**Complete chassis for a corded, tracked pool-cleaning robot**

**Who needs it**
- Service shops and owners need one ready-to-fit unit when a cleaner's drive, pump or sealed electrics fail.
- It comes with its pump drive, traction, control electronics and floating cable. Tracks, brush, impeller, canister and shell are separate spares.

**Targets**
- Volume: 50,000 a year.
- Plan size without cable: at most 400 x 320 mm.
- Mass without cable: at most 4.5 kg. It must sink and rest on all its wheels.
- Travel: at least 10 m/min, with 50 N total track pull to drag the cable.
- Steering: turns through any angle the controller chooses.
- Suction slot near the floor, at least 150 mm wide. No water may bypass the filter.
- Carries 45 N of shell, tracks and full canister out of the water.

**Environment and standards**
- Chlorinated or salted water up to 35 °C, pools up to 3.5 m deep, IP68.
- Cable pull of 100 N to IEC 60335-1.

**Must fit**
- Tracks: 41 mm wide, on wheels of 103 mm (pump end) and 89.6 mm (brush end), 259 mm apart.
- Impeller: vertical 6 mm shaft with a flat, on the centre line, 49.5 mm ahead of the pump-end wheel axis, its seat 166 to 183 mm above the floor. It takes 0.2 N m at 2,800 rpm.
- Brush: clips on a turning 8 mm hexagon on the brush-end wheel axis.
- Shell: hooks on two ledges each side, plus one screw above the brush.
- Poolside control box: 30 V DC, 100 W, keyed four-pole plug. Cable at least 12 m long.

**Service**
- Wheels and side covers come off with common hand tools.

**Maker**
- A household-appliance firm with moulding, presswork, machining, electronics and assembly, and suppliers for castings, forgings, rubber, springs, motors, bearings and surface treatment.

# The design

**What the water and the tracks ask**

I size the housing for 4 m of water, 0.4 bar, to cover the 3.5 m pool. The impeller needs 0.2 N m × 293 rad/s = 59 W at the shaft. A brushed motor drawing 30 V × 2.5 A = 75 W only just does that, before seal drag and cable loss, and leaves 16 W of heat in a sealed box. That leaves 25 W for everything else.

For traction, 50 N at the large wheel's 51.5 mm radius is 2.6 N m. At 10 m/min that wheel turns at 31 rpm.

**One traction motor or two**

Two gear motors would steer in the obvious way, but the second brings another 0.4 kg, another wet shaft seal and another load on a nearly spent supply. I take one motor and steer with a ratchet. Forward, both tracks run. In reverse the far track is held and the robot pivots on it. One pinion turn moves the near track π × 103 × 22/62 = 115 mm. With the tracks 243 mm apart, that is 27°, so the controller sets the angle by running time. The price is that it turns only one way and cannot back up straight.

**Getting the drive across without a wet shaft through the dry room**

The dry room has to surround the pump motor, so it fills the space between the large wheels. A through axle there would cross it and need two more seals. The large wheels therefore run on stub axles, and the through axle sits at the brush end, in the wet, where the brush needs a turning hexagon anyway.

Gears carry the drive forward on the near side and back on the far side. A single module 2 idler between wheels of 46 and 40 teeth would need (259 − 86)/2, about 86 teeth: 173 mm across, beside a 103 mm wheel. Three idlers of 28, 31 and 28 teeth fit and keep both wheels turning the same way. The ratio 46:40 equals 103:89.6, so both wheels move the track at one speed.

**Traction unit**

Mounting the wheel on the motor shaft would ask 2.6 N m of it. Instead, a 22-tooth pinion of module 1.5 runs in a 62-tooth ring inside the near large wheel. The motor then needs 2.6 × 22/62 = 0.92 N m before losses. I buy a 36 mm planetary motor rated 1.5 N m at 110 rpm, which gives 39 rpm at the wheel.

The control board limits its current to 1.5 A, about 2.3 N m. At the pinion's 16.5 mm pitch radius that is 139 N. Over 8.2 mm of face the acetal tooth sees about 139/(8.2 × 1.5 × 0.33) = 34 N/mm², roughly half of yield. The side force is 148 N, so I specify output bearings for 150 N. The gearbox pilot and its 8 x 22 x 6 seal share one bore in the tub wall, which keeps the shaft central in the lip. The pinion ends 1.6 mm short of the wheel's web.

In the worst jam all the torque goes to the far track: 6.5 N m at the large wheel, 141 N at each module 2 mesh, and 5.6 N m in the through axle. Its weakest section is the 4 mm cross hole in the 7.95 mm end, at about 100 N/mm² in shear. The wheel's side load can add 150 N × 11 mm / 7 mm³ = 236 N/mm² of bending there. Cold-drawn 316 yields at about 400 N/mm² and should bear both, together about 290; a jam test must confirm it, and a soak in pool water that the hole does not pit.

**Dry room**

A separate sealed motor box would double the walls and put a joint between pinion and wheel. I make the dome part of the tub, so one moulding sets the 30 mm between the gearbox's bore and the stub axle. It opens downwards, and motors and board go in from below. A ribbed pan shuts it on a 2.5 mm cord in a 1.95 mm groove, a squeeze of 22 %. At 0.4 bar the water presses the pan onto its seat with about 125 × 193 mm × 0.04 N/mm² = 970 N, so the twelve screws only have to squeeze the cord. All of them lie outside it.

The pump motor stands upright and drives the impeller directly. Seals seated in the plastic turret would follow the moulding's errors, so they go into a brass collar centred on the motor's own pilot: two 8 x 16 x 7 lip seals in tandem. An O-ring seals the collar to the turret. Brass also carries heat to the water; I estimate the motor can at about 36 K above the pool.

**Pieces and how they are made**

At 50,000 a year the plastics are injection moulded. Tub, closure, wheels, rims, hub caps and side plates are ABS, with walls of mostly 2.4 to 3 mm. The tub draws vertically, with slides for the neck's ribs and for the side walls, whose gear posts are drafted outwards. The cable gland's hole is drilled afterwards: a slide for it would leave a window in the brush tunnel's wall and let water round the filter.

Gears, pinion, pawls and bushes are acetal, which runs wet and hardly swells. Gear teeth are drafted against their neighbours', so each mesh bears over its face. The wheels' outer rims are separate, because a toothed band between two larger flanges cannot be drawn straight out of a mould.

The pump cradle and motor saddle are moulded in PP-GF30, which holds its shape near warm motors. The motor bracket is stamped from 1.5 mm galvanised steel. Stub axles are headed and the through axle is turned from hexagon bar. The brass collar is forged and turned. Ballast is sawn flat bar: two 0.19 kg pieces under covers in the bay, and 0.30 kg low in the dry room to offset its lift. The bay's drain flaps are moulded in EPDM, and the tie's seal is punched from 1.5 mm EPDM sheet.

**Cable and board**

The cable's gland is moulded on and potted, so water creeping inside the sheath stops there. Two cores carry 30 V and two carry an RS-485 pair. Outside, the cable is tied to the near wall. The tie's two slots open behind the filter, so the tie runs through a rubber seal on the wall's outer face. A land between the slots, as high as the seal is thick, carries the strap; the strap keeps the seal in place, and the suction presses it on the wall. The 64 x 68 mm board hangs under the deck. Its plugs have four, two and three ways, so a wrong pairing is plain to see.

**Assembly and service**

Stub axles, ballast, drain flaps and gland go in first, and the cable is tied to the wall before the gears cover that place. Then, from below, come the traction unit, the pump unit with its collar, the board and the closure. After a leak test, the axle, pawls, wheels, gears, rims, caps and side plates go on from outside. For service, two screws free a side plate and the hub and axle caps pull off. A wheel's flanges overlap the gear beside it, so its rim comes off next, by three screws, then that gear, then the E-clip and the wheel.

**Check against the brief**

The model does not yet have two changes required below before release: the foam float and the stronger pump motor.

- Plan size: met, within 400 x 320 mm. 356 mm long; 98 + 3 + 41 + 3 mm each side gives 290 mm wide.
- Mass: met. I budget 3.6 kg; the pieces add up nearer 4.0 kg. The limit of 4.5 kg leaves 0.5 kg for the float and a heavier motor.
- Sinking level: missed. With 3.35 L displaced, 4.0 kg leaves about 0.6 kg under water, but 3.6 kg would leave only 0.25 kg. The chassis alone does not right itself as it sinks, and the shell is a spare of its own. Before release a foam float must therefore go high on the chassis, sized so that the chassis still sinks; how it lands, and whether shell and canister leave room for the float, are to be tested.
- Speed: 39 rpm × π × 103 mm = 12.6 m/min at the motor's rated speed; in the pool to be tested.
- Pull: 1.5 × 62/22 / 0.0515 = 82 N before losses; to be tested wet.
- Steering: any angle can be run, with the limits named above. It is timed, without an encoder, and the tracks can slip, so its accuracy is to be tested.
- Suction slot: met, 170 mm wide against 150, and 12 mm above the floor.
- No bypass: to be tested. Three 6 mm drain holes in the bay's floor and the tie's two slots of 6 x 2.6 mm open behind the filter. Bare, they would have 3 × 28 + 2 × 16 = 116 mm², 2.4 % of the suction slot's 170 x 28 mm. Under each drain hole lies a rubber flap that overlaps it by 2 mm: the suction shuts it, and out of the pool the bay's water opens it. The tie's seal overlaps the slots by at least 1.2 mm and grips the strap, and the near wall has no other hole into the bay, so none of the 116 mm² stays uncovered. Whether grit holds the flaps open has to be tested.
- Carried load: met in bending when it stands on all four wheels. Even with the whole robot's 84 N on the outer edge of one large wheel, the stub axle sees 84 × 31.5 mm / 49 mm³ = 54 N/mm², and the ABS boss that holds it 84 × 44 mm / 327 mm³ = 11 N/mm², against a yield of about 40. The axle's press fit of 0.08 mm adds some 20 N/mm² of standing hoop tension; whether the boss creeps or cracks under it in warm pool water is to be tested, and if so the fit must be eased. On a small wheel's outer edge the same load gives 84 × 31 mm / 7 mm³ = 370 N/mm² at the through axle's cross hole, close to yield, so setting the robot down on one small wheel is to be tested; if the axle bends, it needs a thinner cross pin.
- Impeller drive: missed. The motor's rating only just equals the impeller's need, and the shaft seals' drag and the cable's voltage drop come off it. Before release it needs a stronger pump motor, chosen from the measured seal drag and voltage and no larger than the present 50 x 92 mm, which fills the turret. Its extra watts raise the can's 36 K and both sums in the next line, so the traction motor's share must be worked out again.
- Supply: 75 + 24 = 99 W at the ratings. A hard push at 1.5 A could reach 111 W, so the controller then slows the pump to keep the sum within 100 W; to be tested.
- Depth, IP68, corrosion in salted water, the life of acetal and NBR in chlorinated water, and motor heat in 35 °C water: to be tested.
- Cable pull: strong enough by sum. The gland is rated 200 N, and 100 N on the 3.4 mm wall round its nut is about 0.4 N/mm² in shear. A 50 mm strip of that wall, less the 20 mm hole, bends at 100 × 45 mm / 4 / 58 mm³ = 19 N/mm², half of ABS's yield. The standard's repeated pulls and twist have yet to be run.
- Cable length: met, about 14 m against 12.
- Service: met with a screwdriver, a small hook and a clip tool.
- Interfaces: met for track wheels (103 and 89.6 mm, 41 mm wide, 259 mm apart), impeller shaft (6 mm with a flat, 49.5 mm ahead of the axis, seat at 166 to 183 mm) and brush hexagon (8 mm), which have the given sizes and places. For the shell's ledges and screw and for the cable's plug the brief gives none, so they must be tried on a shell and a control box.

design.py (build123d, millimetres) builds the pieces and their assembly, and ends with product, the parts list, where each made piece names the folder of its shop programs. Its other words: bodies: what moves as one, the first standing still; joins: how the copies of a body hold; joints: a tree, each at 0 in the pose drawn; couples: gears, screws, belts and cables; followers: pushed along until they touch; rolls: how it runs on the floor; cables: drawn only; order: each copy with the way it comes from, and how far; show: about six seconds of the product at work; along: threaded on before the wire is fixed; pushed: stays until it is moved on; part_of: the larger machine; in_place: wound, tied or threaded where it sits; limbs: a latch, tab or flap that bends as part of its piece; carries: the load of its use; yearly: how many are made in a year; spec: the ratings, loads, sizes and flows of such a product; drives: what moves each axis. Part 1 of 3:

FILE: design.py
"""Chassis of a corded, tracked pool cleaner, as it is sold for a spare: tub with sealed motor housing, pump and
traction motors, control board, two gear trains, steering ratchet, four track wheels, side plates, ballast and floating cable."""
from functools import cache
from math import acos, atan2, cos, degrees, pi, radians, sin, sqrt, tan

from build123d import *


# ---- Moulding ----
WALL = 3  # tub
THIN = 2.4  # wheels, plates, covers
DRAFT = 1
FINE = 0.7  # draft of teeth, ribs, bosses and the tub's tall walls
PIN_DRAFT = 0.6  # draft of core pins and cores
PILOT, CLEAR, BOSS = 3.3, 4.5, 8  # for the 4 mm thread-forming screws

# ---- Gear train: large wheel, rear gear, middle gear, front gear, small wheel ----
MODULE, BACKLASH = 2, 0.3
LARGE_TEETH, SMALL_TEETH, GEAR_TEETH = 46, 40, 28
MIDDLE_TEETH = 31
RING_MODULE, RING_TEETH, PINION_TEETH = 1.5, 62, 22  # the pinion runs inside the near large wheel
WHEELBASE = 259
LARGE_R = 51.5
SMALL_R = LARGE_R * SMALL_TEETH / LARGE_TEETH
GEAR_Z = 52
LARGE = (-WHEELBASE / 2, LARGE_R)  # each axis as (x, z)
SMALL = (WHEELBASE / 2, SMALL_R)
REAR = (LARGE[0] + sqrt((MODULE * (LARGE_TEETH + GEAR_TEETH) / 2) ** 2 - (GEAR_Z - LARGE_R) ** 2), GEAR_Z)
FRONT = (SMALL[0] - sqrt((MODULE * (SMALL_TEETH + GEAR_TEETH) / 2) ** 2 - (GEAR_Z - SMALL_R) ** 2), GEAR_Z)
MIDDLE = ((REAR[0] + FRONT[0]) / 2, GEAR_Z - sqrt((MODULE * (MIDDLE_TEETH + GEAR_TEETH) / 2) ** 2 - ((FRONT[0] - REAR[0]) / 2) ** 2))
DRIVE = (LARGE[0], LARGE_R + RING_MODULE * (RING_TEETH - PINION_TEETH) / 2)

# ---- Across the robot, from its middle plane ----
SIDE_IN, SIDE = 95, 98  # the tub's side walls
SIDE_MID = (SIDE_IN + SIDE) / 2
WHEEL_IN = 101
GEAR_IN, GEAR_W, GEAR_HUB = 116.8, 10.4, 11.5
GEAR_RING_R, GEAR_RING_W = 12.3, 1.8  # the gears' inner ring
PLATE_IN = 128.5

# ---- Tub ----
FLOOR_Z = 12  # underside
FLOOR_TOP = FLOOR_Z + WALL
SEAL_Z = 38  # where the closure meets the motor housing
BARREL, BARREL_R, BARREL_CROWN = (-127, 52), 54.5, 3.2
DECK_FALL = 9
DECK_EDGE_X, DECK_EDGE_R = -38, 155
LEDGE_Z = 86
HOUSING_FRONT = -36  # outer face, at the seal
ROOM_REAR, ROOM_FRONT, ROOM_CORNER, ROOM_WALL = -161.5, -39.4, 7.5, 2.6  # the dry room, at the seal
FLUTE, FLUTE_W, FLUTE_L, FLUTE_DEPTH = (-39.2, 64), 5, 42, 1.4  # it cores out the side wall at the room's front corner
STEP_X = -26  # the bay's low rear wall
HUMP_Z, HUMP_IN, HUMP_BLEND = 113, 64, 3
GROOVE_PITCH, GROOVE_DEPTH, GROOVE_W = 40, 1.4, 3.6
GROOVES = [k * GROOVE_PITCH for k in range(-2, 3)]
TUNNEL, TUNNEL_R = (117, 55), 41
NOSE, NOSE_R, NOSE_CROWN = (118, -15.5), 125, -6.2
NOSE_REAR, NOSE_FRONT, NOSE_LIP_Z = 118, 166.5, 97
HOOD_BOSS_X, HOOD_BOSS_Z = 99, 105  # for a screw of the upper shell
INLET_X, INLET_W, INLET_L, INLET_RIM = 37.5, 28, 170, 4
FLOOR_PADS = [(INLET_X + INLET_W / 2 + 8, k * y, d) for y, d in ((88, 9), (67, 5)) for k in (-1, 1)]  # x, y, diameter
DRAIN_X, DRAIN_PITCH, DRAIN_D = -19.8, 52, 6.5
FLAP_STEM_Y, FLAP_STEM_D, FLAP_HEAD_D, FLAP_W, FLAP_T = 8, 3, 4, 10, 1  # a rubber flap under each drain hole; its stem stands beside the hole
POSTS, POST_D, POST_END = [(-32.5, 88.5), (36, 85)], 8, 134  # they locate the side plates
STUD_D, STUD_RING, STUD_SPIGOT = 10, 13.5, 2  # the gears' posts and thrust rings; the side plate props the posts' ends
LATCH_LEDGES = [(-84.5, 111, 35), (117.5, 101, 27)]  # x, z, length
TIE, TIE_LEAN, TIE_SLOTS = (65.5, 81), 30, 13  # where the cable is tied to the near wall
TIE_SEAL_W, TIE_SEAL_L, TIE_SEAL_T = 8.4, 20, 1.5  # it covers the tie's slots from outside
TIE_LAND = (4, 7)  # it stands between the slots, as high as the seal, and carries the strap
REAR_SCREWS, FRONT_SCREWS = ([(x, y) for y in (-84, -28, 28, 84)] for x in (-171, -31))  # the closure's
SIDE_SCREW_X, SIDE_SCREW_Y = (-116, -71.5), 102  # the rear ones lie in the hollows of the large wheels
SIDE_SCREWS = [(x, k * SIDE_SCREW_Y) for x in SIDE_SCREW_X for k in (-1, 1)]
CLOSURE_SCREWS = REAR_SCREWS + FRONT_SCREWS + SIDE_SCREWS
PILLAR_Z = 50  # the closure's rear pillars meet their bosses here
GLAND_Y, GLAND_Z, GLAND_HOLE, GLAND_THREAD, GLAND_GROOVE, GLAND_L = -68, 56, 20.2, 10, 1.15, 32
VENT_X, VENT_D = -165.6, 2  # in three of the barrel's grooves; they let the air out of the pocket behind the dry room

# ---- Pump turret ----
PUMP_X = -80
COLLAR_Z, NECK_Z, NECK_TOP, HEX_TOP, SHAFT_TOP = 114, 138, 150, 163, 183
COLLAR_X, COLLAR_R, COLLAR_FOOT, COLLAR_BLEND = -82, 38.5, 44.4, 6
TURRET_R, TURRET_BLEND, PLINTH_R = 31, 2, 20.3
NECK_R, NECK_RIBS, NECK_PITCH = 25.8, 4, 3
HEX_AF = 34
SHAFT_COLLAR_D, SHAFT_COLLAR_PROUD = 24, 1.5
SHAFT_COLLAR_FLANGE, SHAFT_COLLAR_FOOT, SHAFT_COLLAR_FILLET, SHAFT_COLLAR_BORE = 44, 5, 1.5, 10
SHAFT_COLLAR_GROOVE_D, SHAFT_COLLAR_GROOVE_Z, SHAFT_COLLAR_GROOVE_W = 21.7, 15, 2  # from the motor's face
SLEEVE_Z, SLEEVE_PLAY, HEX_CORE_D, HEX_CORE_R = 143, 0.1, 2.4, 15.9  # the collar's seat in the turret
TURRET_RIBS, TURRET_RIB_Z = 6, 88  # they catch the pump motor at its centre of mass in a fall
PRESS = 0.08

# ---- Motors
SHAFT_D, SEAL_D, SEAL_W = 8, 16, 7
PUMP_D, PUMP_L, PUMP_Z, PUMP_HOLES, PUMP_TAPPED, PUMP_TAGS, PUMP_PILOT, PUMP_PILOT_L = 50, 92, 39, 36, 9, 17, 22, 3
PUMP_FACE = PUMP_Z + PUMP_L
SHAFT_COLLAR_L = HEX_TOP + SHAFT_COLLAR_PROUD - PUMP_FACE
SHAFT_COLLAR_SEAT = SHAFT_COLLAR_L - 2 * SEAL_W - 0.5  # the shoulder under its two seals
CRADLE_Z, CRADLE_EARS = 74, 54
TRACTION_D, TRACTION_BOX, TRACTION_CAN, TRACTION_FACE, TRACTION_PCD, TRACTION_TAGS = 36, 39.5, 57, 90, 28, 12
TRACTION_PILOT, TRACTION_PILOT_L, TRACTION_END_D = 22, 7, 7  # the pilot and the seal share one bore of the side wall
BRACKET_T, BRACKET_TOP, BRACKET_HOLES, BRACKET_Y, BRACKET_EAR = 1.5, 82, 24.5, 83, 10
BRACKET_DROP, BRACKET_REACH, BRACKET_CHAMFER, GEARBOX_HOLE = 19, 12, 4, 3.2
SADDLE_Y, SADDLE_W = 44, 10  # the saddle holds the gear motor at its centre of mass
BRACKET_KNEE = BRACKET_TOP - DRIVE[1] - 2 * BRACKET_T  # where the ears' bends begin
BRACKET_TONGUE = [(7, 17.5, 4), (17.5, 7), (17.5, BRACKET_KNEE - 2), (BRACKET_HOLES - BRACKET_EAR / 2, BRACKET_KNEE - 2)]  # its right half
TRACTION_SEAL_W = 6  # a narrow seal keeps the pinion clear of the wheel's web
SEAL_BOSS_END = TRACTION_FACE + TRACTION_PILOT_L + TRACTION_SEAL_W
PINION_IN, PINION_W, PINION_HUB = SEAL_BOSS_END + 0.4, 8.2, 6.2
PIN_D, PIN_L = 4, 24
NOTCH = PIN_D + 0.2

# ---- Wheels; lengths count from the wheel's inner face ----
FLANGE_W, WHEEL_W, RIM_W = 14.5, 27.5, 13.5
WEB = FLANGE_W - THIN + 0.1
HUB_END, SMALL_HUB_END, HUB_R = 32, 33.1, 7.5
RIM_SCREW_R, RIM_SCREWS = 27, 3
SKIRT_GAP, BARB = 0.25, 0.45
CAP_CATCHES, CAP_CATCH_W, CAP_SLIT, CAP_SLIT_Z = 4, 6, 1.5, 12
CAP_CATCH_TURN = 180 / CAP_CATCHES  # the gate lies half way between two catches
CAP_CREST, CAP_EYE_R, CAP_EYE_Z = 17.2, 10, 9.5  # from the rim's back
AXLE_D, AXLE_TIP_D, AXLE_END, AXLE_HEX = 7.95, 7.5, 140.5, 8  # axles
BUSH_D, BUSH_BORE, BUSH_L, BUSH_FLANGE, BUSH_LIP = 10, 8.2, 7.5, 14.8, 1
CLIP_D, CLIP_T, CLIP_AT = 6, 0.7, 134.3
STUB_ROOT, STUB_SEAT, STUB_COLLAR, STUB_COLLAR_D = 98, 110.5, 1.5, 11
AXLE_BOSS_END, AXLE_SHOULDER, NOTCH_Z = 106.8, 98.5, 7.4  # the hubs bear on the bushes' flanges with 0.6 of float each; the hexagon stays clear
AXLE_PIN = WHEEL_IN + WEB - NOTCH / 2
AXLE_CAP_D, AXLE_CAP_L, AXLE_CAP_DEPTH = 15, 8.8, 5.2
AXLE_CAP_WALL, FINGERS, FINGER_W, FINGER_T, FINGER_BARB = 1.4, 3, 3.6, 0.9, 0.3  # the cap pulls off with about 25 N
SNAP_D, SNAP_AT, SNAP_W = 6.7, 136.4, 1.4  # the axle's groove for the fingers

# ---- Steering ratchet in the far small wheel
# Forward, the axle's pawl takes the wheel along. In reverse it slips and the tub's pawl holds the far track, so the robot
# pivots on that track, by 27 degrees for each turn of the pinion, for as long as the controller chooses.
RATCHET_TEETH, RATCHET_R, RATCHET_DEPTH, RATCHET_LAND = 18, 42.2, 2, 3
PAWL_L, PAWL_T, PAWL_W, PAWL_ANGLE, PAWL_HUB_R, PAWL_LIFT = 42, 2.7, 3.8, 42, 15, 4.4  # a tooth bends each arm by 0.7 %; a jam loads it with half of what buckles it
PAWL_TIP = ((RATCHET_R - 0.2) * cos(radians(PAWL_ANGLE)), (RATCHET_R - 0.2) * sin(radians(PAWL_ANGLE)))
HOLD_SEAT, HOLD_BOSS_D, HOLD_KEY_R, HOLD_KEY_T = 102.5, 13.4, 11, 3

# ---- Side plates; depths count from the plate's inner edge ----
PLATE_REAR, PLATE_FRONT, PLATE_FOOT = (-100, 102), (108, 91.5), 8
PLATE_FACE, PLATE_LAND, PLATE_GAP, PLATE_ROUND = 10, 13, 2.2, 2
LENS_X, LENS_Z, LENS_L, LENS_RISE = 1, 32, 118, 3
PLATE_SEAT = STUD_SPIGOT + 3  # under the screws' heads

# ---- Closure
CORD, CORD_GROOVE_W, CORD_GROOVE_DEPTH, CORD_OUT = 2.5, 3.1, 1.95, 1.6  # the cord runs CORD_OUT outside the room
PAN_Z, PAN_WALL, PAN_RIM = 17, 2.6, 3.8
PAN_RIB_PITCH, PAN_RIB_Z, GUSSET_GAP = 27, 29.5, 5.6
PAN_RIBS = [k * n * PAN_RIB_PITCH for k in (-1, 1) for n in (1 / 3, 1, 2, 3)]  # the middle pair passes either side of the pump motor's tags as the water bows the pan
DESICCANT, DESICCANT_D, DESICCANT_L = (-56, CRADLE_EARS), 19, 32

# ---- Ballast ----
# The chassis displaces 3.35 litres, so under water it weighs about 0.6 kg: 47 % on the large wheels, 53 % on the small ones, and alike on both sides.
BALLAST_X, BALLAST_Y = -1.8, 51.5
WEIGHT = (25, 60, 16)  # flat bar 25 x 16
TRIM, TRIM_WEIGHT, TRIM_SCREWS = (-134, 2 * PAN_RIB_PITCH), (40, 60, 16), 12  # flat bar 40 x 16; it offsets the dry room's lift and the gear motor's side
COVER_W, COVER_L, COVER_H, COVER_WALL, COVER_SCREWS, COVER_SEAT = 29.6, 84, 18.4, 1.7, 36.3, 12

# ---- Control board
BOARD, BOARD_Z, BOARD_W, BOARD_L, BOARD_T = (-126, 57), 82, 64, 68, 1.6
BOARD_HOLES = [(x, y) for x in (-26.5, 26.5) for y in (-28.5, 28.5)]
PLUG_PITCH, SOCKET_BASE, PLUG_H = 3.96, 3.2, 13  # JST VH
SOCKETS = {"supply": (4, -1), "pump": (2, -15), "traction": (3, 15)}  # ways, x on the board
SOCKET_Y, SOCKET_HOLE = -27, 1.7

# ---- Floating cable ----
CABLE_D = 12
COIL_FOOT, COIL_LEAN = (6, 178, 8), 52
COIL = [  # each turn: top, right, bottom, left, height of its widest line, layer, fullness
    (430, 196, 24, -180, 235, -12, 0.76), (443, 216, 10, -207, 235, -12, 0.79), (462, 224, 0, -223, 240, 0, 0.81), (449, 210, 13, -209, 238, 0, 0.8),
    (436, 197, 26, -196, 236, 0, 0.78), (423, 184, 39, -183, 234, 0, 0.76), (402, 171, 52, -168, 228, 0, 0.72), (326, 155, 42, -156, 192, 12, 0.71),
    (276, 132, 50, -116, 163, 13, 0.71), (423, 186, 28, -176, 232, 24, 0.74), (444, 208, 8, -200, 236, 13, 0.77)]
COIL_TIE, COIL_TIE_W, COIL_TIE_H = (8, 442, 6), 50, 46
STRAP_W, STRAP_T = 4.8, 1.3
PLUG_L = 58


def lean(height, angle=DRAFT):
    return height * tan(radians(angle))


def outline(*corners):
    """A flat face through corners (u, v); a third number rounds that corner."""
    with BuildSketch() as sketch:
        Polygon(*[c[:2] for c in corners], align=None)
        for u, v, radius in (c for c in corners if len(c) == 3):
            fillet(sketch.vertices().sort_by_distance((u, v, 0))[0], radius)
    return sketch.sketch


def turned(*corners):
    """A body of revolution about Z through corners (radius, z)."""
    with BuildPart() as body:
        revolve(Plane.XZ * outline(*corners), Axis.Z)
    return body.part


def across(face, y0, y1):
    """A side view (x, z), drawn across the robot from y0 to y1."""
    with BuildPart() as body:
        extrude(Plane.XZ.offset(-y0) * face, amount=y1 - y0, dir=(0, 1, 0))
    return body.part


def along(face, x0, x1):
    """An end view (y, z), drawn along the robot from x0 to x1."""
    with BuildPart() as body:
        extrude(Plane.YZ.offset(x0) * face, amount=x1 - x0, dir=(1, 0, 0))
    return body.part


def peg(d, tip, root, hole=0, draft=FINE):
    """A round boss that is d across at z = tip and grows towards z = root."""
    length = abs(tip - root)
    return turned((hole / 2, tip), (d / 2, tip), (d / 2 + lean(length, draft), root), (hole and hole / 2 - lean(length, PIN_DRAFT), root))


def pilot(mouth, end):
    """The cored hole for a thread-forming screw."""
    return peg(PILOT, mouth, end, draft=-PIN_DRAFT)


def rod(d, z0, z1):
    return turned((0, z0), (d / 2, z0), (d / 2, z1), (0, z1))


def pad(x, y, length, width, root, tip, corner=0, draft=FINE):
    """A block or rib that is length x width at z = root and shrinks towards z = tip."""
    with BuildPart() as block:
        with BuildSketch(Plane.XY.offset(root)), Locations((x, y)):
            RectangleRounded(length, width, corner) if corner else Rectangle(length, width)
        extrude(amount=tip - root, taper=draft)
    return block.part


def fin(root_span, tip_span, thick, root, tip):
    """A rib on the x axis whose ends slope from root_span (x0, x1) to tip_span."""
    with BuildPart() as rib:
        for (x0, x1), z, t in ((root_span, root, thick), (tip_span, tip, thick - 2 * lean(abs(tip - root), FINE))):
            with BuildSketch(Plane.XY.offset(z)), Locations(((x0 + x1) / 2, 0)):
                Rectangle(x1 - x0, t)
        loft(ruled=True)
    return rib.part


def bow(y, crown):
    """How far a bowed face stands back at y, if it stands back by crown at the side walls."""
    return crown * (y / SIDE) ** 2


def bowed(face, crown):
    """A side view, lofted across the robot so that it bows."""
    with BuildPart() as body:
        loft([Pos(bow(y, crown), y) * (Plane.XZ * face) for y in (-112, 0, 112)])
    return body.part


def slab(low, high):
    """The room between the side walls, from (half width, z) to (half width, z)."""
    return along(outline((-low[0], low[1]), low, high, (-high[0], high[1])), -200, 200)


# ======================================== Tub ========================================
def barrel(inset):
    """The rounded rear end and the falling deck, which blends into the turret's collar and both humps."""
    with BuildSketch() as side:
        with BuildLine():
            arc = CenterArc(BARREL, BARREL_R - inset, 90 - DECK_FALL, 90 + DECK_FALL - DRAFT)
            top, low = arc @ 0, arc @ 1
            Polyline(low, (low.X - lean(low.Y), 0), (-20, 0), (-20, top.Y - lean(-20 - top.X, DECK_FALL)), top)
        make_face()
    with BuildPart() as body:
        add(bowed(side.sketch, BARREL_CROWN))
        if not inset:
            for raised, blend in ((collar(0), COLLAR_BLEND), (hump(0), HUMP_BLEND), (hump(0).mirror(Plane.XZ), HUMP_BLEND)):
                add(raised)
                fillet([edge for edge in body.edges(Select.NEW) if abs(edge.center().Y) < SIDE], blend)
        with Locations((DECK_EDGE_X - DECK_EDGE_R, 0)):
            add(turned((0, -1), (DECK_EDGE_R - inset - 0.5, -1), (DECK_EDGE_R - inset - 0.5, 80), (DECK_EDGE_R - inset - 4, 120), (0, 120)), mode=Mode.INTERSECT)
    return body.part


@cache
def hump(inset):
    """The raised shoulder along the far side wall."""
    i = inset
    with BuildPart() as body:
        add(across(outline((-131 + i, 60), (-131 + i, 103 - i), (-124 + i / 2, 108.5 - i, 8), (-111, 109.8 - i, 12), (-103, HUMP_Z - i, 6), (-67, HUMP_Z - i, 10), (-50 - i / 2, 103.5 - i, 30), (-38 - i, 92 - i / 2, 5), (-37.5 - i, 60)), 40, 110))
        plan = outline((-140, 110), (-140, HUMP_IN + i + 4), (-104, HUMP_IN + i - 5, 40), (-58, HUMP_IN + i - 1, 45 - i), (-30 - i, 82 + i), (-30 - i, 110))
        extrude(Plane.XY.offset(82) * plan, amount=36, taper=8, mode=Mode.INTERSECT)
        if not inset:
            fillet([edge for edge in body.edges() if all(v.Z > 88 and v.Y < 100 for v in edge.vertices()) and edge.center().X > -130], 2.5)
    return body.part


def collar(inset):
    """The conical base of the turret, a little behind its axis."""
    i = inset
    return Pos(COLLAR_X, 0) * turned((0, 84 - i), (COLLAR_FOOT - i, 84 - i), (COLLAR_FOOT - 0.2 - i, 92 - i / 8, 12), (COLLAR_R - 0.8 * i, COLLAR_Z - i, 3.2 - i), (0, COLLAR_Z - i))


def turret():
    ribs = [c for k in range(NECK_RIBS) for z in [NECK_Z + 0.4 + k * NECK_PITCH] for c in ((NECK_R, z), (NECK_R + 1.6, z + 0.9), (NECK_R + 1.6, z + 1.5), (NECK_R, z + 2.4))]
    with BuildPart() as body:
        foot = [(0, COLLAR_Z - 2), (TURRET_R + TURRET_BLEND, COLLAR_Z - 2), (TURRET_R + TURRET_BLEND, COLLAR_Z), (TURRET_R, COLLAR_Z, TURRET_BLEND)]
        add(turned(*foot, (TURRET_R - 3, NECK_Z - 1, 1), (NECK_R, NECK_Z - 0.4), *ribs, (NECK_R, NECK_TOP + 0.5), (NECK_R - 0.3, NECK_TOP + 3, 0.8),
                   (NECK_R - 2.3, NECK_TOP + 3, 0.8), (NECK_R - 2.5, NECK_TOP), (PLINTH_R, NECK_TOP), (PLINTH_R - 0.2, NECK_TOP + 3.5, 0.3), (0, NECK_TOP + 3.5)))
        with BuildSketch(Plane.XY.offset(NECK_TOP + 3)):
            RegularPolygon(HEX_AF / 2, 6, major_radius=False, rotation=90)
        extrude(amount=HEX_TOP - NECK_TOP - 3, taper=DRAFT)
    return Pos(PUMP_X, 0) * body.part


def turret_room(inset):
    """The hollow of the turret, inset from its outer faces."""
    i = inset
    with BuildPart() as room:
        add(turned((0, COLLAR_Z - 5), (TURRET_R + 0.6 - i, COLLAR_Z - 5), (TURRET_R - 2.9 - i, NECK_Z - 1 - 0.7 * i), (NECK_R - i + 0.2, NECK_Z - 0.3 * i),
                   (NECK_R - i, NECK_TOP - i), (PLINTH_R - i, NECK_TOP - i), (PLINTH_R - 0.1 - i, NECK_TOP + 4 - i), (0, NECK_TOP + 4 - i)))
    return Pos(PUMP_X, 0) * room.part


def sleeve_holes():
    """The shaft collar's seat, with its lead-in for the O-ring, and the holes that core out the hexagon's corners."""
    r = (SHAFT_COLLAR_D + SLEEVE_PLAY) / 2
    with BuildPart() as holes:
        add(turned((0, SLEEVE_Z), (r + 0.7, SLEEVE_Z), (r, SLEEVE_Z + 1.9), (r, HEX_TOP), (0, HEX_TOP)))
        with PolarLocations(HEX_CORE_R, 6, 90):
            add(peg(HEX_CORE_D - 0.2, HEX_TOP - WALL, NECK_TOP))
    return Pos(PUMP_X, 0) * holes.part


@cache
def dome(inset):
    """The motor housing as a full body: its outside, or a face that lies inset inside it."""
    front = HOUSING_FRONT - inset
    ledge = outline((-100, 0), (front + lean(SEAL_Z, FINE), 0), (front - lean(LEDGE_Z - SEAL_Z - inset, FINE), LEDGE_Z - inset), (-100, LEDGE_Z - inset))
    with BuildPart() as body:
        add(barrel(inset))
        add([collar(inset), turret_room(inset) if inset else turret(), across(ledge, -110, 110), hump(inset), hump(inset).mirror(Plane.XZ)])
    return body.part


@cache
def hood(inset):
    """The brush tunnel and the nose over it as a full body, like the dome."""
    with BuildSketch() as tunnel:
        with BuildLine():
            arc = CenterArc(TUNNEL, TUNNEL_R - inset, 90, 85)
            top, low = arc @ 0, arc @ 1
            Polyline(low, (low.X - lean(low.Y, 5), 0), (130, 0), (130, top.Y), top)
        make_face()
    with BuildSketch() as nose:
        with Locations(NOSE):
            Circle(NOSE_R - inset)
        rear, front = NOSE_REAR + inset, NOSE_FRONT - inset
        add(outline((rear - 3, 70), (front + 2, 70), (front - 1, 120), (rear + 1, 120)), mode=Mode.INTERSECT)
        fillet(nose.vertices().sort_by(Axis.Y)[-2:], 3.5 - inset)
        if not inset:  # the bead along the front edge
            add(outline((front - 3.6, 90), (front + 1, 90), (front + 0.3, 101.8, 1.5), (front - 3.2, 102.6, 1.2)))
    with BuildPart() as body:
        add(across(tunnel.sketch, -110, 110))
        add(bowed(nose.sketch, NOSE_CROWN))
    return body.part


@cache
def side_outline():
    """A side wall, whose edge stands as a bead above dome and nose."""
    return outline((-181, SEAL_Z), (-180, 106, 54), (-110, 111, 8), (-103, HUMP_Z + 2, 3), (-67, HUMP_Z + 2, 4), (-48, 103, 14), (50, 98.5, 200), (88, 102, 30), (112, 113, 8),
                   (137, 110, 100), (161, 103.5, 3), (161.5, NOSE_LIP_Z), (144, NOSE_LIP_Z - 0.5, 2), (143, FLOOR_Z, 28), (STEP_X + 0.5, FLOOR_Z), (STEP_X, SEAL_Z))


@cache
def groove_cutters():
    """Five crescents round the barrel and five along the nose."""
    shift, lens_r, over = 6.6 * GROOVE_DEPTH, 190, 2
    root = BARREL_R + shift - GROOVE_DEPTH
    with BuildPart() as crescent:
        revolve(Plane.XZ * outline((root, 0), (root + over * GROOVE_DEPTH, -over * GROOVE_W / 2), (root + over * GROOVE_DEPTH, over * GROOVE_W / 2)), Axis.Z, 76)
    with BuildPart() as lens:
        revolve(Plane.XZ * outline((lens_r, 0), (lens_r - over * GROOVE_DEPTH, -over * GROOVE_W / 3), (lens_r - over * GROOVE_DEPTH, over * GROOVE_W / 3)), Axis.Z, 14)
    cutters = []
    for y in GROOVES:
        rear = Pos(BARREL[0] + bow(y, BARREL_CROWN), y, BARREL[1]) * Rot(90, 0, 0) * Rot(0, 0, 139) * Pos(-shift, 0) * Rot(0, 0, -38)
        front = Pos(NOSE[0] + bow(y, NOSE_CROWN), y, NOSE[1]) * Rot(90, 0, 0) * Rot(0, 0, 78.7) * Pos(NOSE_R + lens_r - GROOVE_DEPTH, 0) * Rot(0, 0, 173)
        cutters += [rear * crescent.part, front * lens.part]
    return cutters


@cache
def side_fittings():
    """What stands on each side wall, drawn in the side view with z running outwards."""
    root, ring_end = SIDE - 0.5, GEAR_IN - 0.2
    with BuildPart() as fittings:
        with Locations(REAR, MIDDLE, FRONT):  # gear posts in their thrust rings
            add(peg(STUD_D - 0.05, PLATE_IN + STUD_SPIGOT, root))
            for way in (45, 135, 225, 315):
                add(fin((4, STUD_RING - 1), (4, STUD_RING - 1.4), 2, root, ring_end - 1), rotation=(0, 0, way))
            add(turned((STUD_RING - 2.4, root), (STUD_RING, root), (STUD_RING - 0.25, ring_end), (STUD_RING - 2.15, ring_end)))
            add(fin((STUD_RING - 1, STUD_RING + 11), (STUD_RING - 1, STUD_RING + 2), 2.2, root, ring_end - 1), rotation=(0, 0, 90))
        with Locations(*POSTS):  # side plate posts with their wings
            add(peg(POST_D, POST_END, root, hole=POST_D - 3.4))
            for way in (0, 180):
                add(fin((6.4, 14.5), (6.8, 9.5), 2.6, root, PLATE_IN - 1), rotation=(0, 0, way))
                add(Pos(0, -1.9) * fin((3, 8), (3, 7.5), 2.4, root, PLATE_IN - 2).rotate(Axis.Z, way))
        with Locations(LARGE):
            add(peg(2 * HUB_R, STUB_SEAT, root))
            for way, reach in ((-25, 15), (42, 24), (138, 24), (205, 24), (270, 12)):
                add(fin((5, reach), (5, 9), 2.2, root, STUB_SEAT - 1), rotation=(0, 0, way))
        for (x, z), radius, start in ((LARGE, LARGE_R + 2, 22), (SMALL, SMALL_R + 2, 78)):  # guards over the wheels' flanges
            with BuildPart(mode=Mode.PRIVATE) as guard:
                revolve(Plane.XZ * outline((radius, root), (radius + 2, root), (radius + 1.8, WHEEL_IN - 0.5), (radius + 0.2, WHEEL_IN - 0.5)), Axis.Z, 74)
            add(Pos(x, z) * Rot(0, 0, start) * guard.part)
        for x, z, length in LATCH_LEDGES:
            add(pad(x, z - 1, length, 2.2, root, SIDE + 4))
        add(pad(SMALL[0] - 2, LATCH_LEDGES[1][1] - 5.5, 2, 8, root, SIDE + 2.2))
        add(pad((ROOM_REAR + STEP_X) / 2 - 3, SEAL_Z + 1.5, STEP_X - ROOM_REAR + 4, 3, root, SIDE + 1.5, draft=0))  # widens the seal's face
        for x in SIDE_SCREW_X:  # bosses for the closure's side screws
            add(Pos(x, 0) * fin((SEAL_Z, SEAL_Z + 13), (SEAL_Z, SEAL_Z + 12.8), BOSS - 0.6, root, SIDE_SCREW_Y + 3.7).rotate(Axis.Z, 90))
    return fittings.part


def axle_boss(near):
    """It carries the brush axle's bush; the far one has a seat and two keys for the hold pawl."""
    root = SIDE - 0.5
    with BuildPart() as boss:
        add(peg(2 * HUB_R, AXLE_BOSS_END if near else HOLD_SEAT, root))
        if not near:
            add(peg(HOLD_BOSS_D, AXLE_BOSS_END, root))
            add(pad(0, 0, 2 * HOLD_KEY_R + 4, HOLD_KEY_T + 0.3, root, HOLD_SEAT))
            add(pad(0, 0, 2 * HOLD_KEY_R, HOLD_KEY_T, HOLD_SEAT, AXLE_BOSS_END - 0.4))
    return Pos(*SMALL) * Rot(0, 0, SMALL_TURN) * boss.part


def side_holes(near):
    """The holes through a side wall, drawn like its fittings."""
    inside = SIDE_IN - 1.5
    with BuildPart() as holes:
        with Locations(SMALL):
            add(turned((0, inside), (BUSH_D / 2, inside), (BUSH_D / 2, AXLE_BOSS_END - 0.4), (BUSH_D / 2 + 0.5, AXLE_BOSS_END + 0.1), (0, AXLE_BOSS_END + 0.1)))
        add(pad(*FLUTE, FLUTE_W, FLUTE_L, SIDE, SIDE - FLUTE_DEPTH, draft=20))
        if near:
            with Locations(DRIVE):  # one core pin forms the seats of the gearbox's pilot and of its seal
                add(turned((0, inside), (TRACTION_PILOT / 2, inside), (TRACTION_PILOT / 2, SEAL_BOSS_END - 0.9), (TRACTION_PILOT / 2 + 0.4, SEAL_BOSS_END + 0.1), (0, SEAL_BOSS_END + 0.1)))
            with Locations(Pos(*TIE) * Rot(0, 0, TIE_LEAN)), Locations((0, -TIE_SLOTS / 2), (0, TIE_SLOTS / 2)):
                add(pad(0, 0, 6, 2.6, SIDE + 1, inside))
    return holes.part


def on_side(part, side):
    """From the side view to the near (-1) or the far (1) side."""
    near = Plane.XZ * part
    return near if side < 0 else near.mirror(Plane.XZ)


def board_screws():
    return [(BOARD[0] + x, BOARD[1] + y) for x, y in BOARD_HOLES]


def motor_screws(out):
    return [(DRIVE[0] + k * BRACKET_HOLES, -out) for k in (-1, 1)]


def cradle_screws():
    return [(PUMP_X, k * CRADLE_EARS) for k in (-1, 1)]


def trim_screws():
    return [(TRIM[0] + k * TRIM_SCREWS, TRIM[1]) for k in (-1, 1)]


def cover_screws():
    return [(BALLAST_X, k * BALLAST_Y + m * COVER_SCREWS) for k in (-1, 1) for m in (-1, 1)]


def housing_inside():
    """The walls of the dry room and the bosses that hang in the dome."""
    top, middle, length = HUMP_Z + 2, (ROOM_REAR + ROOM_FRONT) / 2, ROOM_FRONT - ROOM_REAR
    with BuildPart() as pocket:  # the wet pocket between the barrel and the room's rear wall
        add(pad(ROOM_REAR - 17, 0, 40, 2 * SIDE_IN, SEAL_Z, top + 1, draft=PIN_DRAFT))
        add(pad(middle, 0, length + 2 * ROOM_WALL, 2 * (SIDE_IN + ROOM_WALL), SEAL_Z, top + 1, ROOM_CORNER + ROOM_WALL, -PIN_DRAFT), mode=Mode.SUBTRACT)
    with BuildPart() as inside:
        add(across(outline((-190, SEAL_Z), (HOUSING_FRONT - 2, SEAL_Z), (HOUSING_FRONT - 2, top), (-190, top)), -SIDE_MID, SIDE_MID))
        add([pad(middle, 0, length, 2 * SIDE_IN, SEAL_Z, top + 1, ROOM_CORNER, PIN_DRAFT), pocket.part], mode=Mode.SUBTRACT)
        for places, tip in ((board_screws(), BOARD_Z), (motor_screws(BRACKET_Y) + motor_screws(SADDLE_Y), BRACKET_TOP), (cradle_screws(), CRADLE_Z)):
            with Locations(*places):
                add(peg(BOSS, tip, top, hole=PILOT))
        for out in (BRACKET_Y, SADDLE_Y):  # ribs tie the gear motor's rear bosses to the wall
            add(pad(ROOM_REAR + 2, -out, 6, 2.6, top, BRACKET_TOP + 1))
        add(pad(DRIVE[0], -SADDLE_Y, 2 * BRACKET_HOLES - 5, 2.6, top, BRACKET_TOP + 4))  # the gear motor lies in this rib
        add(on_side(Pos(*DRIVE) * rod(TRACTION_D - 0.2, SADDLE_Y - 3, SADDLE_Y + 3), -1), mode=Mode.SUBTRACT)
        for x, y in cradle_screws():  # webs tie the cradle's bosses to the front wall
            add(pad((x + 2.5 + HOUSING_FRONT) / 2, y, HOUSING_FRONT - x - 2.5, 2.7, top, CRADLE_Z + 1, draft=PIN_DRAFT))
        with Locations((PUMP_X, 0)), PolarLocations(0, TURRET_RIBS, 90):
            add(fin((PUMP_D / 2 + 0.1, 2 * TURRET_R), (PUMP_D / 2 + 0.6, TURRET_R + 2), 3, NECK_Z - 1, TURRET_RIB_Z))
        for x, y in REAR_SCREWS:
            with Locations((x, y)):
                add(peg(BOSS - 0.6, PILLAR_Z, top))
            add(pad(x - 2, y, 20, 2.8, top, PILLAR_Z + 2))
        add(pad(DESICCANT[0] + 7.5, DESICCANT[1], 24, 3.2, top, PAN_Z + PAN_WALL + DESICCANT_L + 0.4, draft=PIN_DRAFT))  # keeps the desiccant in its socket
        add(dome(2 * WALL / 3), mode=Mode.INTERSECT)
    return inside.part


def floor():
    """The bay's floor with the step that carries the closure's front screws."""
    step_top, front = SEAL_Z + WALL, TUNNEL[0] - TUNNEL_R - 2.5
    with BuildPart() as part:
        add(across(outline((HOUSING_FRONT - 1, SEAL_Z), (STEP_X, SEAL_Z), (STEP_X + 0.5, FLOOR_Z), (front, FLOOR_Z), (front, FLOOR_TOP), (STEP_X + 2.8, FLOOR_TOP),
                           (STEP_X + 2.4, step_top, 1.5), (HOUSING_FRONT - 1, step_top)), -SIDE_MID, SIDE_MID))
        with Locations(*FRONT_SCREWS):
            add(peg(BOSS, SEAL_Z + 13, step_top - 1))
        for y in (-43, 0, 43):  # rests for the canister
            add(pad(HOUSING_FRONT + 7.5, y, 2, 16, step_top - 1, step_top + 7))
        add(pad(INLET_X, 0, INLET_W + 5, INLET_L + 5, FLOOR_TOP - 1, FLOOR_TOP + INLET_RIM, 8.5, DRAFT))
        add(pad(INLET_X, 0, INLET_W + 0.3, INLET_L + 0.3, FLOOR_TOP + INLET_RIM + 1, FLOOR_Z - 1, 6, DRAFT), mode=Mode.SUBTRACT)
        add(pad(INLET_X - INLET_W / 2 - 6.5, 0, 1.8, 2 * SIDE_MID - 1, FLOOR_TOP - 1, FLOOR_TOP + 2.5))
        for x, y, d in FLOOR_PADS:
            add(Pos(x, y) * peg(d, FLOOR_TOP + 0.8, FLOOR_TOP - 1, draft=20))
        with Locations(*cover_screws()):
            add(peg(BOSS - 0.4, FLOOR_TOP + COVER_SEAT, FLOOR_TOP - 1))
            add(pilot(FLOOR_TOP + COVER_SEAT, FLOOR_TOP), mode=Mode.SUBTRACT)
        with Locations(*[(DRAIN_X, k * DRAIN_PITCH) for k in (-1, 0, 1)]):
            add(peg(DRAIN_D - 0.5, FLOOR_Z - 1, FLOOR_TOP + 1, draft=DRAFT), mode=Mode.SUBTRACT)
            add(Pos(0, FLAP_STEM_Y) * peg(FLAP_STEM_D, FLOOR_Z - 1, FLOOR_TOP + 1, draft=DRAFT), mode=Mode.SUBTRACT)
    return part.part


def side_walls():
    """Both walls: flat outside, and drafted inside away from the skin that joins them."""
    full = across(side_outline(), -SIDE, SIDE)
    with BuildPart() as above:
        add(full)
        add(slab((SIDE_IN - 0.9, FLOOR_Z - 1), (SIDE_IN + 0.3, HUMP_Z + 5)), mode=Mode.SUBTRACT)
        add([dome(WALL / 3), hood(WALL / 3)], mode=Mode.SUBTRACT)
        add(across(outline((120, 0), (180, 0), (180, 80), (120, 80)), -110, 110), mode=Mode.SUBTRACT)
    with BuildPart() as below:
        add(hood(2 * WALL / 3))
        add(across(outline((120, 0), (180, 0), (180, 80), (120, 80)), -110, 110))
        add(full, mode=Mode.INTERSECT)
        add(slab((SIDE_IN + 0.3, FLOOR_Z - 1), (SIDE_IN - 0.9, HUMP_Z + 5)), mode=Mode.SUBTRACT)
    with BuildPart() as walls:
        add([across(side_outline(), y0, y1) for y0, y1 in ((-SIDE, -SIDE_IN - 0.4), (SIDE_IN + 0.4, SIDE))])
        add([above.part, below.part])
    return walls.part


def gland_plane():
    """The housing's front face at the cable gland."""
    return Plane((HOUSING_FRONT - lean(GLAND_Z - SEAL_Z, FINE), GLAND_Y, GLAND_Z), (0, 1, 0), (cos(radians(FINE)), 0, sin(radians(FINE))))


def tub_moulding():
    with BuildPart() as motor_end:
        add(dome(0))
        add(groove_cutters()[0::2], mode=Mode.SUBTRACT)
        add(dome(WALL), mode=Mode.SUBTRACT)
        add(slab((SIDE_MID, SEAL_Z), (SIDE_MID, SHAFT_TOP)), mode=Mode.INTERSECT)
    with BuildPart() as brush_end:
        add(hood(0))
        add(groove_cutters()[1::2], mode=Mode.SUBTRACT)
        with Locations((HOOD_BOSS_X, 0)):
            add(peg(9.5, HOOD_BOSS_Z, 80, draft=3))
            add(fin((-12, -3), (-5.5, -3), 2.2, 80, HOOD_BOSS_Z - 2))
            for way in (90, -90):
                add(fin((3, 15), (3, 5.5), 2.2, 80, HOOD_BOSS_Z - 6), rotation=(0, 0, way))
            add(pilot(HOOD_BOSS_Z, HOOD_BOSS_Z - 13), mode=Mode.SUBTRACT)
        add(hood(WALL), mode=Mode.SUBTRACT)
        add(across(outline((60, FLOOR_Z), (100, FLOOR_Z), (100, 60), (140, NOSE_LIP_Z), (180, NOSE_LIP_Z), (180, 120), (60, 120)), -SIDE_MID, SIDE_MID), mode=Mode.INTERSECT)
    with BuildPart() as tub:
        add([motor_end.part, brush_end.part])
        add(floor())
        add(housing_inside())
        add(side_walls())
        add([on_side(side_fittings(), side) for side in (-1, 1)])
        add([on_side(axle_boss(near=side < 0), side) for side in (-1, 1)])
        add(Pos(PUMP_X, 0) * peg(SHAFT_COLLAR_D + 4.8, SLEEVE_Z, HEX_TOP - 1))
        add(on_side(Pos(*DRIVE) * peg(TRACTION_PILOT + 5, SEAL_BOSS_END, SIDE - 0.5), -1))
        add(on_side(Pos(*TIE) * Rot(0, 0, TIE_LEAN) * pad(0, 0, *TIE_LAND, SIDE - 0.5, SIDE + TIE_SEAL_T), -1))
        add(sleeve_holes(), mode=Mode.SUBTRACT)
        with Locations(*[(VENT_X, y) for y in GROOVES[1:-1]]):
            add(peg(VENT_D, 80, 100), mode=Mode.SUBTRACT)
        stub_hole = turned((0, STUB_ROOT - 0.5), (AXLE_D / 2 - PRESS / 2, STUB_ROOT - 0.5), (AXLE_D / 2 - PRESS / 2, STUB_SEAT - 0.5), (AXLE_D / 2 + 0.4, STUB_SEAT), (0, STUB_SEAT))
        for side in (-1, 1):
            add(on_side(side_holes(near=side < 0), side), mode=Mode.SUBTRACT)
            add(on_side(Pos(*LARGE) * stub_hole, side), mode=Mode.SUBTRACT)
            add([on_side(Pos(*axis) * pilot(PLATE_IN + STUD_SPIGOT, SIDE), side) for axis in (REAR, MIDDLE, FRONT)], mode=Mode.SUBTRACT)
        for x, y in REAR_SCREWS:  # cored up to the barrel's skin
            skin = BARREL[1] + sqrt((BARREL_R - 2) ** 2 - (BARREL[0] + bow(y, BARREL_CROWN) - x + PILOT / 2) ** 2)
            add(Pos(x, y) * pilot(PILLAR_Z, skin), mode=Mode.SUBTRACT)
        with Locations(*FRONT_SCREWS, *SIDE_SCREWS):
            add(pilot(SEAL_Z, SEAL_Z + 10.5), mode=Mode.SUBTRACT)
    return tub.part


def make_tub():
    with BuildPart() as tub:
        add(tub_moulding())
        with Locations(gland_plane()):
            Hole(GLAND_HOLE / 2, GLAND_THREAD)
    return tub.part


# ======================================== Closure ========================================
def room_plan(out):
    """The dry room's outline at the seal, grown by out."""
    with BuildSketch() as plan, Locations(((ROOM_REAR + ROOM_FRONT) / 2, 0)):
        RectangleRounded(ROOM_FRONT - ROOM_REAR + 2 * out, 2 * SIDE_IN + 2 * out, ROOM_CORNER + out)
    return plan.sketch


def pan(inset):
    """The closure's pan as a full body; its rear is rounded like the barrel."""
    low, rear = PAN_Z + inset, ROOM_REAR - 1 + inset
    with BuildPart() as body:
        extrude(Plane.XY.offset(SEAL_Z + 3) * room_plan(0.5 - inset), amount=PAN_Z - SEAL_Z - 4, taper=DRAFT)
        add(across(outline((rear - 1, 45), (rear + 1, low, 15 - inset), (ROOM_FRONT + 1 - inset, low, 7 - inset), (ROOM_FRONT + 2 - inset, 45)), -110, 110), mode=Mode.INTERSECT)
    return body.part


def make_closure():
    rear, front = REAR_SCREWS[0][0] - 4.6, STEP_X - 0.5
    with BuildPart() as closure:
        add(pan(0))
        extrude(Plane.XY.offset(SEAL_Z) * room_plan(3), amount=5, mode=Mode.SUBTRACT)
        add(pad((rear + front) / 2, 0, front - rear, 2 * (SIDE + 1.5), SEAL_Z, SEAL_Z - PAN_RIM, 5))
        for x in SIDE_SCREW_X:  # an ear for each side screw
            add(pad(x, 0, 2 * GUSSET_GAP + 2.6, 2 * (SIDE_SCREW_Y + 5.5), SEAL_Z, SEAL_Z - PAN_RIM, 0.8))
        for screws, way, wall in ((REAR_SCREWS, 180, REAR_SCREWS[0][0] - ROOM_REAR), (FRONT_SCREWS, 0, ROOM_FRONT - FRONT_SCREWS[0][0]),
                                  (SIDE_SCREWS[0::2], -90, SIDE_IN - SIDE_SCREW_Y), (SIDE_SCREWS[1::2], 90, SIDE_IN - SIDE_SCREW_Y)):
            with Locations(*[Pos(*screw) * Rot(0, 0, way) for screw in screws]), Locations((0, -GUSSET_GAP), (0, GUSSET_GAP)):  # two gussets at each screw reach back to the pan's wall
                add(fin((wall - 6, 3), (wall - 6, wall - 2), 2, SEAL_Z - PAN_RIM + 0.5, PAN_Z + 7))
        extrude(Plane.XY.offset(SEAL_Z) * room_plan(-0.25), amount=2.5, taper=8)  # the lip leads it into the housing
        add(pan(PAN_WALL), mode=Mode.SUBTRACT)
        with BuildSketch(Plane.XY.offset(SEAL_Z)):  # the cord's groove
            add(room_plan(CORD_OUT + CORD_GROOVE_W / 2))
            add(room_plan(CORD_OUT - CORD_GROOVE_W / 2), mode=Mode.SUBTRACT)
        extrude(amount=-CORD_GROOVE_DEPTH, mode=Mode.SUBTRACT)
        with BuildPart() as ribs:  # they carry the water's pressure
            with Locations(*[(0, y) for y in PAN_RIBS]):
                add(pad((rear + front) / 2, 0, 140, 2.2, PAN_Z + 1, PAN_RIB_Z))
            for x in (-120, -84):
                add(pad(x, 0, 2, 200, PAN_Z + 1, PAN_RIB_Z - 1))
            add(pan(PAN_WALL / 2), mode=Mode.INTERSECT)
        with Locations(DESICCANT):
            add(peg(DESICCANT_D + 4.2, PAN_Z + 14, PAN_Z + 1))
            add(turned((0, PAN_Z + PAN_WALL), (DESICCANT_D / 2 + 0.15, PAN_Z + PAN_WALL), (DESICCANT_D / 2 + 0.27, PAN_Z + 13.5), (DESICCANT_D / 2 + 0.7, PAN_Z + 14), (0, PAN_Z + 14)), mode=Mode.SUBTRACT)
        with Locations(*trim_screws()):
            add(peg(BOSS, PAN_RIB_Z, PAN_Z + 1))
            add(pilot(PAN_RIB_Z, PAN_Z + PAN_WALL), mode=Mode.SUBTRACT)
        with Locations(*REAR_SCREWS):
            add(peg(BOSS, PILLAR_Z, SEAL_Z))
        with Locations(*CLOSURE_SCREWS):
            add(peg(CLEAR, SEAL_Z - PAN_RIM, PILLAR_Z, draft=PIN_DRAFT), mode=Mode.SUBTRACT)
    return closure.part


def make_gasket():
    """An O-ring 195 x 2.5, as it lies in the closure's groove."""
    path = room_plan(CORD_OUT).wire()
    with BuildPart() as ring:
        with BuildSketch(Plane(path @ 0, z_dir=path % 0)):
            Circle(CORD / 2)
        sweep(path=path)
    return ring.part


# ======================================== Gears and wheels ========================================
def teeth(module, count, inset=0.0, ring=False):
    """A 20 degree involute outline with a tooth on +x; for a ring, the outline of its hollow."""
    pitch_r, way = module * count / 2, -1 if ring else 1
    base = pitch_r * cos(radians(20))
    tip, root = pitch_r + module * (1.25 if ring else 1) - inset, pitch_r - module * (0.95 if ring else 1.25) - inset

    def flank(radius, k, side):
        pressure = acos(min(base / radius, 1))
        half = (pi * module - way * BACKLASH) / (4 * pitch_r) + tan(radians(20)) - radians(20) - tan(pressure) + pressure - inset / radius
        angle = 2 * pi * k / count + side * half
        return radius * cos(angle), radius * sin(angle)

    edges = []
    for k in range(count):
        edges += [Edge.make_three_point_arc(*(flank(r, k, -1) for r in (root, pitch_r, tip))), Edge.make_line(flank(tip, k, -1), flank(tip, k, 1)),
                  Edge.make_three_point_arc(*(flank(r, k, 1) for r in (tip, pitch_r, root))), Edge.make_line(flank(root, k, 1), flank(root, k + 1, -1))]
    return Face(Wire(edges))


def toothed(module, count, root, tip, ring=False):
    """Teeth from z = root to z = tip, true at mid face and drafted towards tip."""
    inset = lean(abs(tip - root), FINE) / 2
    with BuildPart() as body:
        loft([Plane.XY.offset(z) * teeth(module, count, way * inset, ring) for z, way in ((root, -1), (tip, 1))], ruled=True)
    return body.part


def gear(count, wide, narrow):
    """A spur gear that runs wet on a post of the tub; its inner ring bears on the tub's thrust ring, its hub on the side plate. Its teeth are drafted from z = wide to z = narrow."""
    rim_r, web, hub_r = MODULE * (count / 2 - 1.25) - 2.2, (GEAR_W - THIN) / 2, STUD_D / 2 + 2.6
    ring_in, ring_out = GEAR_RING_R - GEAR_RING_W / 2, GEAR_RING_R + GEAR_RING_W / 2
    with BuildPart() as wheel:
        add(toothed(MODULE, count, wide, narrow))
        for face, floor_z in ((0, web), (GEAR_W, GEAR_W - web)):
            for inner, outer in ((hub_r, ring_in), (ring_out, rim_r)):
                add(turned((inner, face), (outer, face), (outer - 0.15, floor_z, 0.5), (inner + 0.15, floor_z, 0.5)), mode=Mode.SUBTRACT)
        add(peg(2 * hub_r - 0.05, GEAR_HUB, GEAR_W))
        add(turned((ring_in, GEAR_W), (ring_out, GEAR_W), (ring_out - 0.02, GEAR_HUB), (ring_in + 0.02, GEAR_HUB)))  # this end of the ring runs free and takes the gate
        add(turned((0, 0), (STUD_D / 2 + 0.8, 0), (STUD_D / 2 + 0.28, 0.5), (STUD_D / 2 + 0.14, GEAR_HUB), (0, GEAR_HUB)), mode=Mode.SUBTRACT)
    return wheel.part


def make_wheel_gear():
    """Drafted against the wheels and the middle gear, so that each mesh bears across its whole face."""
    return gear(GEAR_TEETH, GEAR_W, 0)


def make_middle_gear():
    return gear(MIDDLE_TEETH, 0, GEAR_W)


def make_pinion():
    """It slides over the loose drive pin and traps it in its notch."""
    rim_r, bore = RING_MODULE * (PINION_TEETH / 2 - 1.25) - 2, TRACTION_END_D / 2 + 0.05
    with BuildPart() as pinion:
        add(toothed(RING_MODULE, PINION_TEETH, 0, PINION_W))
        with BuildSketch() as pockets:
            Circle(rim_r)
            Rectangle(2 * rim_r + 1, NOTCH + 4.4, mode=Mode.SUBTRACT)
            Circle(bore + 2.4, mode=Mode.SUBTRACT)
        extrude(amount=NOTCH, taper=DRAFT, mode=Mode.SUBTRACT)
        add(pad(0, 0, PIN_L + 0.5, NOTCH + 0.05, 0, NOTCH), mode=Mode.SUBTRACT)
        add(peg(2 * rim_r - 0.2, PINION_HUB, PINION_W), mode=Mode.SUBTRACT)
        add(turned((0, 0), (bore + 0.45, 0), (bore, 0.45), (bore, PINION_W), (0, PINION_W)), mode=Mode.SUBTRACT)
    return pinion.part


@cache
def wheel_body(radius, count, hub_end):
    """Inner flange, web, toothed band and hub: what all track wheels share."""
    band_r = MODULE * (count / 2 - 1.25) - 2.2
    with BuildPart() as wheel:
        add(turned((0, WEB), (radius - THIN - 0.2, WEB), (radius - THIN, 0), (radius - 0.6, 0), (radius - 0.2, 0.4), (radius, FLANGE_W), (0, FLANGE_W)))
        add(toothed(MODULE, count, FLANGE_W, WHEEL_W))
        add(peg(2 * band_r - 0.4, FLANGE_W, WHEEL_W), mode=Mode.SUBTRACT)
        add(peg(2 * HUB_R - 0.5, hub_end, FLANGE_W))
        with PolarLocations(0, 2 * RIM_SCREWS):
            add(pad((band_r + HUB_R) / 2, 0, band_r - HUB_R + 2, 1.8, FLANGE_W, WHEEL_W - 3))
        with PolarLocations(RIM_SCREW_R, RIM_SCREWS):
            add(peg(BOSS - 0.4, WHEEL_W, FLANGE_W))
            add(pilot(WHEEL_W, FLANGE_W), mode=Mode.SUBTRACT)
    return wheel.part


def hub_bore(d, start):
    """It fits the axle under the teeth, and is drafted from there to both ends."""
    low, high, end = FLANGE_W + 1, WHEEL_W - 1, SMALL_HUB_END
    return turned((0, start), (d / 2 + lean(low - start, PIN_DRAFT), start), (d / 2, low), (d / 2, high), (d / 2 + lean(end - high, PIN_DRAFT), end), (0, end))

def make_large_wheel():
    with BuildPart() as wheel:
        add(wheel_body(LARGE_R, LARGE_TEETH, HUB_END))
        add(rod(2 * LARGE_R - THIN, 0, WEB))
        add(toothed(RING_MODULE, RING_TEETH, 0, WEB, ring=True), mode=Mode.SUBTRACT)  # the pinion's ring
        seat, depth = BUSH_D / 2, BUSH_L - BUSH_LIP + 0.2  # a bush from each end; the axle's collar and clip keep them in
        add(turned((0, WEB), (seat + 0.4, WEB), (seat, WEB + 0.4), (seat, WEB + depth), (seat - 0.5, (WEB + HUB_END) / 2), (seat, HUB_END - depth),
                   (seat, HUB_END - 0.4), (seat + 0.4, HUB_END), (0, HUB_END)), mode=Mode.SUBTRACT)
    return wheel.part


def make_small_wheel():
    with BuildPart() as wheel:
        add(wheel_body(SMALL_R, SMALL_TEETH, SMALL_HUB_END))
        add(peg(2 * HUB_R - 2, NOTCH_Z, WEB))  # the notch for the axle's pin
        add(pad(0, 0, PIN_L + 5, NOTCH + 4.6, WEB, NOTCH_Z, 2))
        add(pad(0, 0, PIN_L + 0.6, NOTCH + 0.05, NOTCH_Z, WEB), mode=Mode.SUBTRACT)
        add(hub_bore(AXLE_D + 0.15, NOTCH_Z), mode=Mode.SUBTRACT)
    return wheel.part


def polar(radius, angle):
    return radius * cos(radians(angle)), radius * sin(radians(angle))


def ratchet(inset):
    """The hollow of the ratchet ring: a land, a radial face that the pawls push on, a crest, and a ramp back to the next land."""
    root, crest, back = RATCHET_R - inset, RATCHET_R - RATCHET_DEPTH - inset, degrees(inset / RATCHET_R)
    faces = [PAWL_ANGLE + 0.2 + 360 * k / RATCHET_TEETH for k in range(RATCHET_TEETH)]
    return outline(*[corner for a in faces for corner in (polar(root, a - RATCHET_LAND), polar(root, a - back), polar(crest, a - back), polar(crest, a + RATCHET_LAND))])


def make_lag_wheel():
    """The far small wheel runs loose on the axle; both pawls work in the ratchet ring of its flange."""
    with BuildPart() as wheel:
        add(wheel_body(SMALL_R, SMALL_TEETH, SMALL_HUB_END))
        add(rod(2 * SMALL_R - THIN, 0, WEB))
        loft([ratchet(-lean(WEB, FINE)), Plane.XY.offset(WEB) * ratchet(0)], ruled=True, mode=Mode.SUBTRACT)
        add(turned((0, 0), (RATCHET_R - 0.3, 0), (RATCHET_R - RATCHET_DEPTH - 0.3, 1.2), (0, 1.2)), mode=Mode.SUBTRACT)  # it leads the pawls in
        add(hub_bore(AXLE_D + 0.25, WEB), mode=Mode.SUBTRACT)
    return wheel.part


def pawl():
    """A hub with two spokes, each with a springy arm that lies slack in a gap of the ratchet and pushes along its own length."""
    x, tip = PAWL_TIP
    inner, outer, root, slope = x - PAWL_T / 2, x + PAWL_T / 2, tip - PAWL_L, tan(radians(PAWL_ANGLE))
    half = outline((0, 2 - PAWL_HUB_R), (outer, root - 6, 3), (outer, tip - PAWL_T / 2 / slope - 0.4), (x, tip, 0.3), (inner, tip - PAWL_T / 2 * slope), (inner, root - 1, 1.5), (0, 3))
    with BuildPart() as plate:
        with BuildSketch():
            Circle(PAWL_HUB_R)
            with PolarLocations(0, 2):
                add(half)
        extrude(amount=PAWL_W, taper=PIN_DRAFT)
    return plate.part


def make_drive_pawl():
    """The axle's cross pin lies in its slot, and its hub takes the far wheel's thrust to the bush."""
    hub, bore = PAWL_W + NOTCH_Z - WEB + 0.1, AXLE_D / 2 + 0.05
    with BuildPart() as plate:
        add(pawl())
        add(peg(BUSH_FLANGE, hub, 0))
        add(turned((0, hub), (bore + 0.5, hub), (bore, hub + 0.5), (bore, PAWL_W), (0, PAWL_W)), mode=Mode.SUBTRACT)
        add(pad(0, 0, PIN_L + 0.6, NOTCH + 0.05, hub, PAWL_W), mode=Mode.SUBTRACT)
    return plate.part


def make_hold_pawl():
    """It is keyed on the tub's far axle boss, under the bush's flange."""
    bore = HOLD_BOSS_D / 2 + 0.1
    with BuildPart() as plate:
        add(pawl())
        add(turned((0, 0), (bore + 0.5, 0), (bore + 0.04, 0.5), (bore, PAWL_W), (0, PAWL_W)), mode=Mode.SUBTRACT)
        add(pad(0, 0, 2 * HOLD_KEY_R + 0.4, HOLD_KEY_T + 0.1, 0, PAWL_W), mode=Mode.SUBTRACT)
    return plate.part


def make_bush():
    """Acetal does not swell in the pool; pressed in, it leaves the axle 0.2 of play. The flange's underside lies on z = 0."""
    r, bore, end = (BUSH_D + PRESS) / 2, BUSH_BORE / 2, BUSH_LIP - BUSH_L
    with BuildPart() as bush:
        add(turned((bore + 0.1, end), (r - 0.3, end), (r, end + 0.8), (r, 0), (BUSH_FLANGE / 2, 0), (BUSH_FLANGE / 2, BUSH_LIP), (bore + 0.3, BUSH_LIP), (bore, BUSH_LIP - 0.3), (bore, end + 0.8)))
    return bush.part


def rim(radius):
    """The smooth outer flange of a track wheel; the hub cap snaps into the groove at its floor."""
    mouth = radius - WALL
    groove = mouth + BARB + 0.1
    with BuildPart() as ring:
        add(turned((HUB_R, 0), (radius, 0), (radius - 0.2, RIM_W, 1.5), (mouth + 0.6, RIM_W), (mouth + 0.1, RIM_W - 1), (mouth, THIN + 2.7), (groove, THIN + 2.1), (groove, THIN), (HUB_R, THIN)))
        with PolarLocations(RIM_SCREW_R, RIM_SCREWS):
            Hole(CLEAR / 2)
    return ring.part


def make_large_rim():
    return rim(LARGE_R)


def make_small_rim():
    return rim(SMALL_R)


def cap_slits(radius):
    """They free the hub cap's catches from its skirt."""
    with BuildPart() as slits:
        with PolarLocations(radius - WALL - 1, CAP_CATCHES, CAP_CATCH_TURN), GridLocations(0, CAP_CATCH_W + CAP_SLIT, 1, 2):
            add(pad(0, 0, 5, CAP_SLIT + 0.2, 0, CAP_SLIT_Z))
    return slits.part
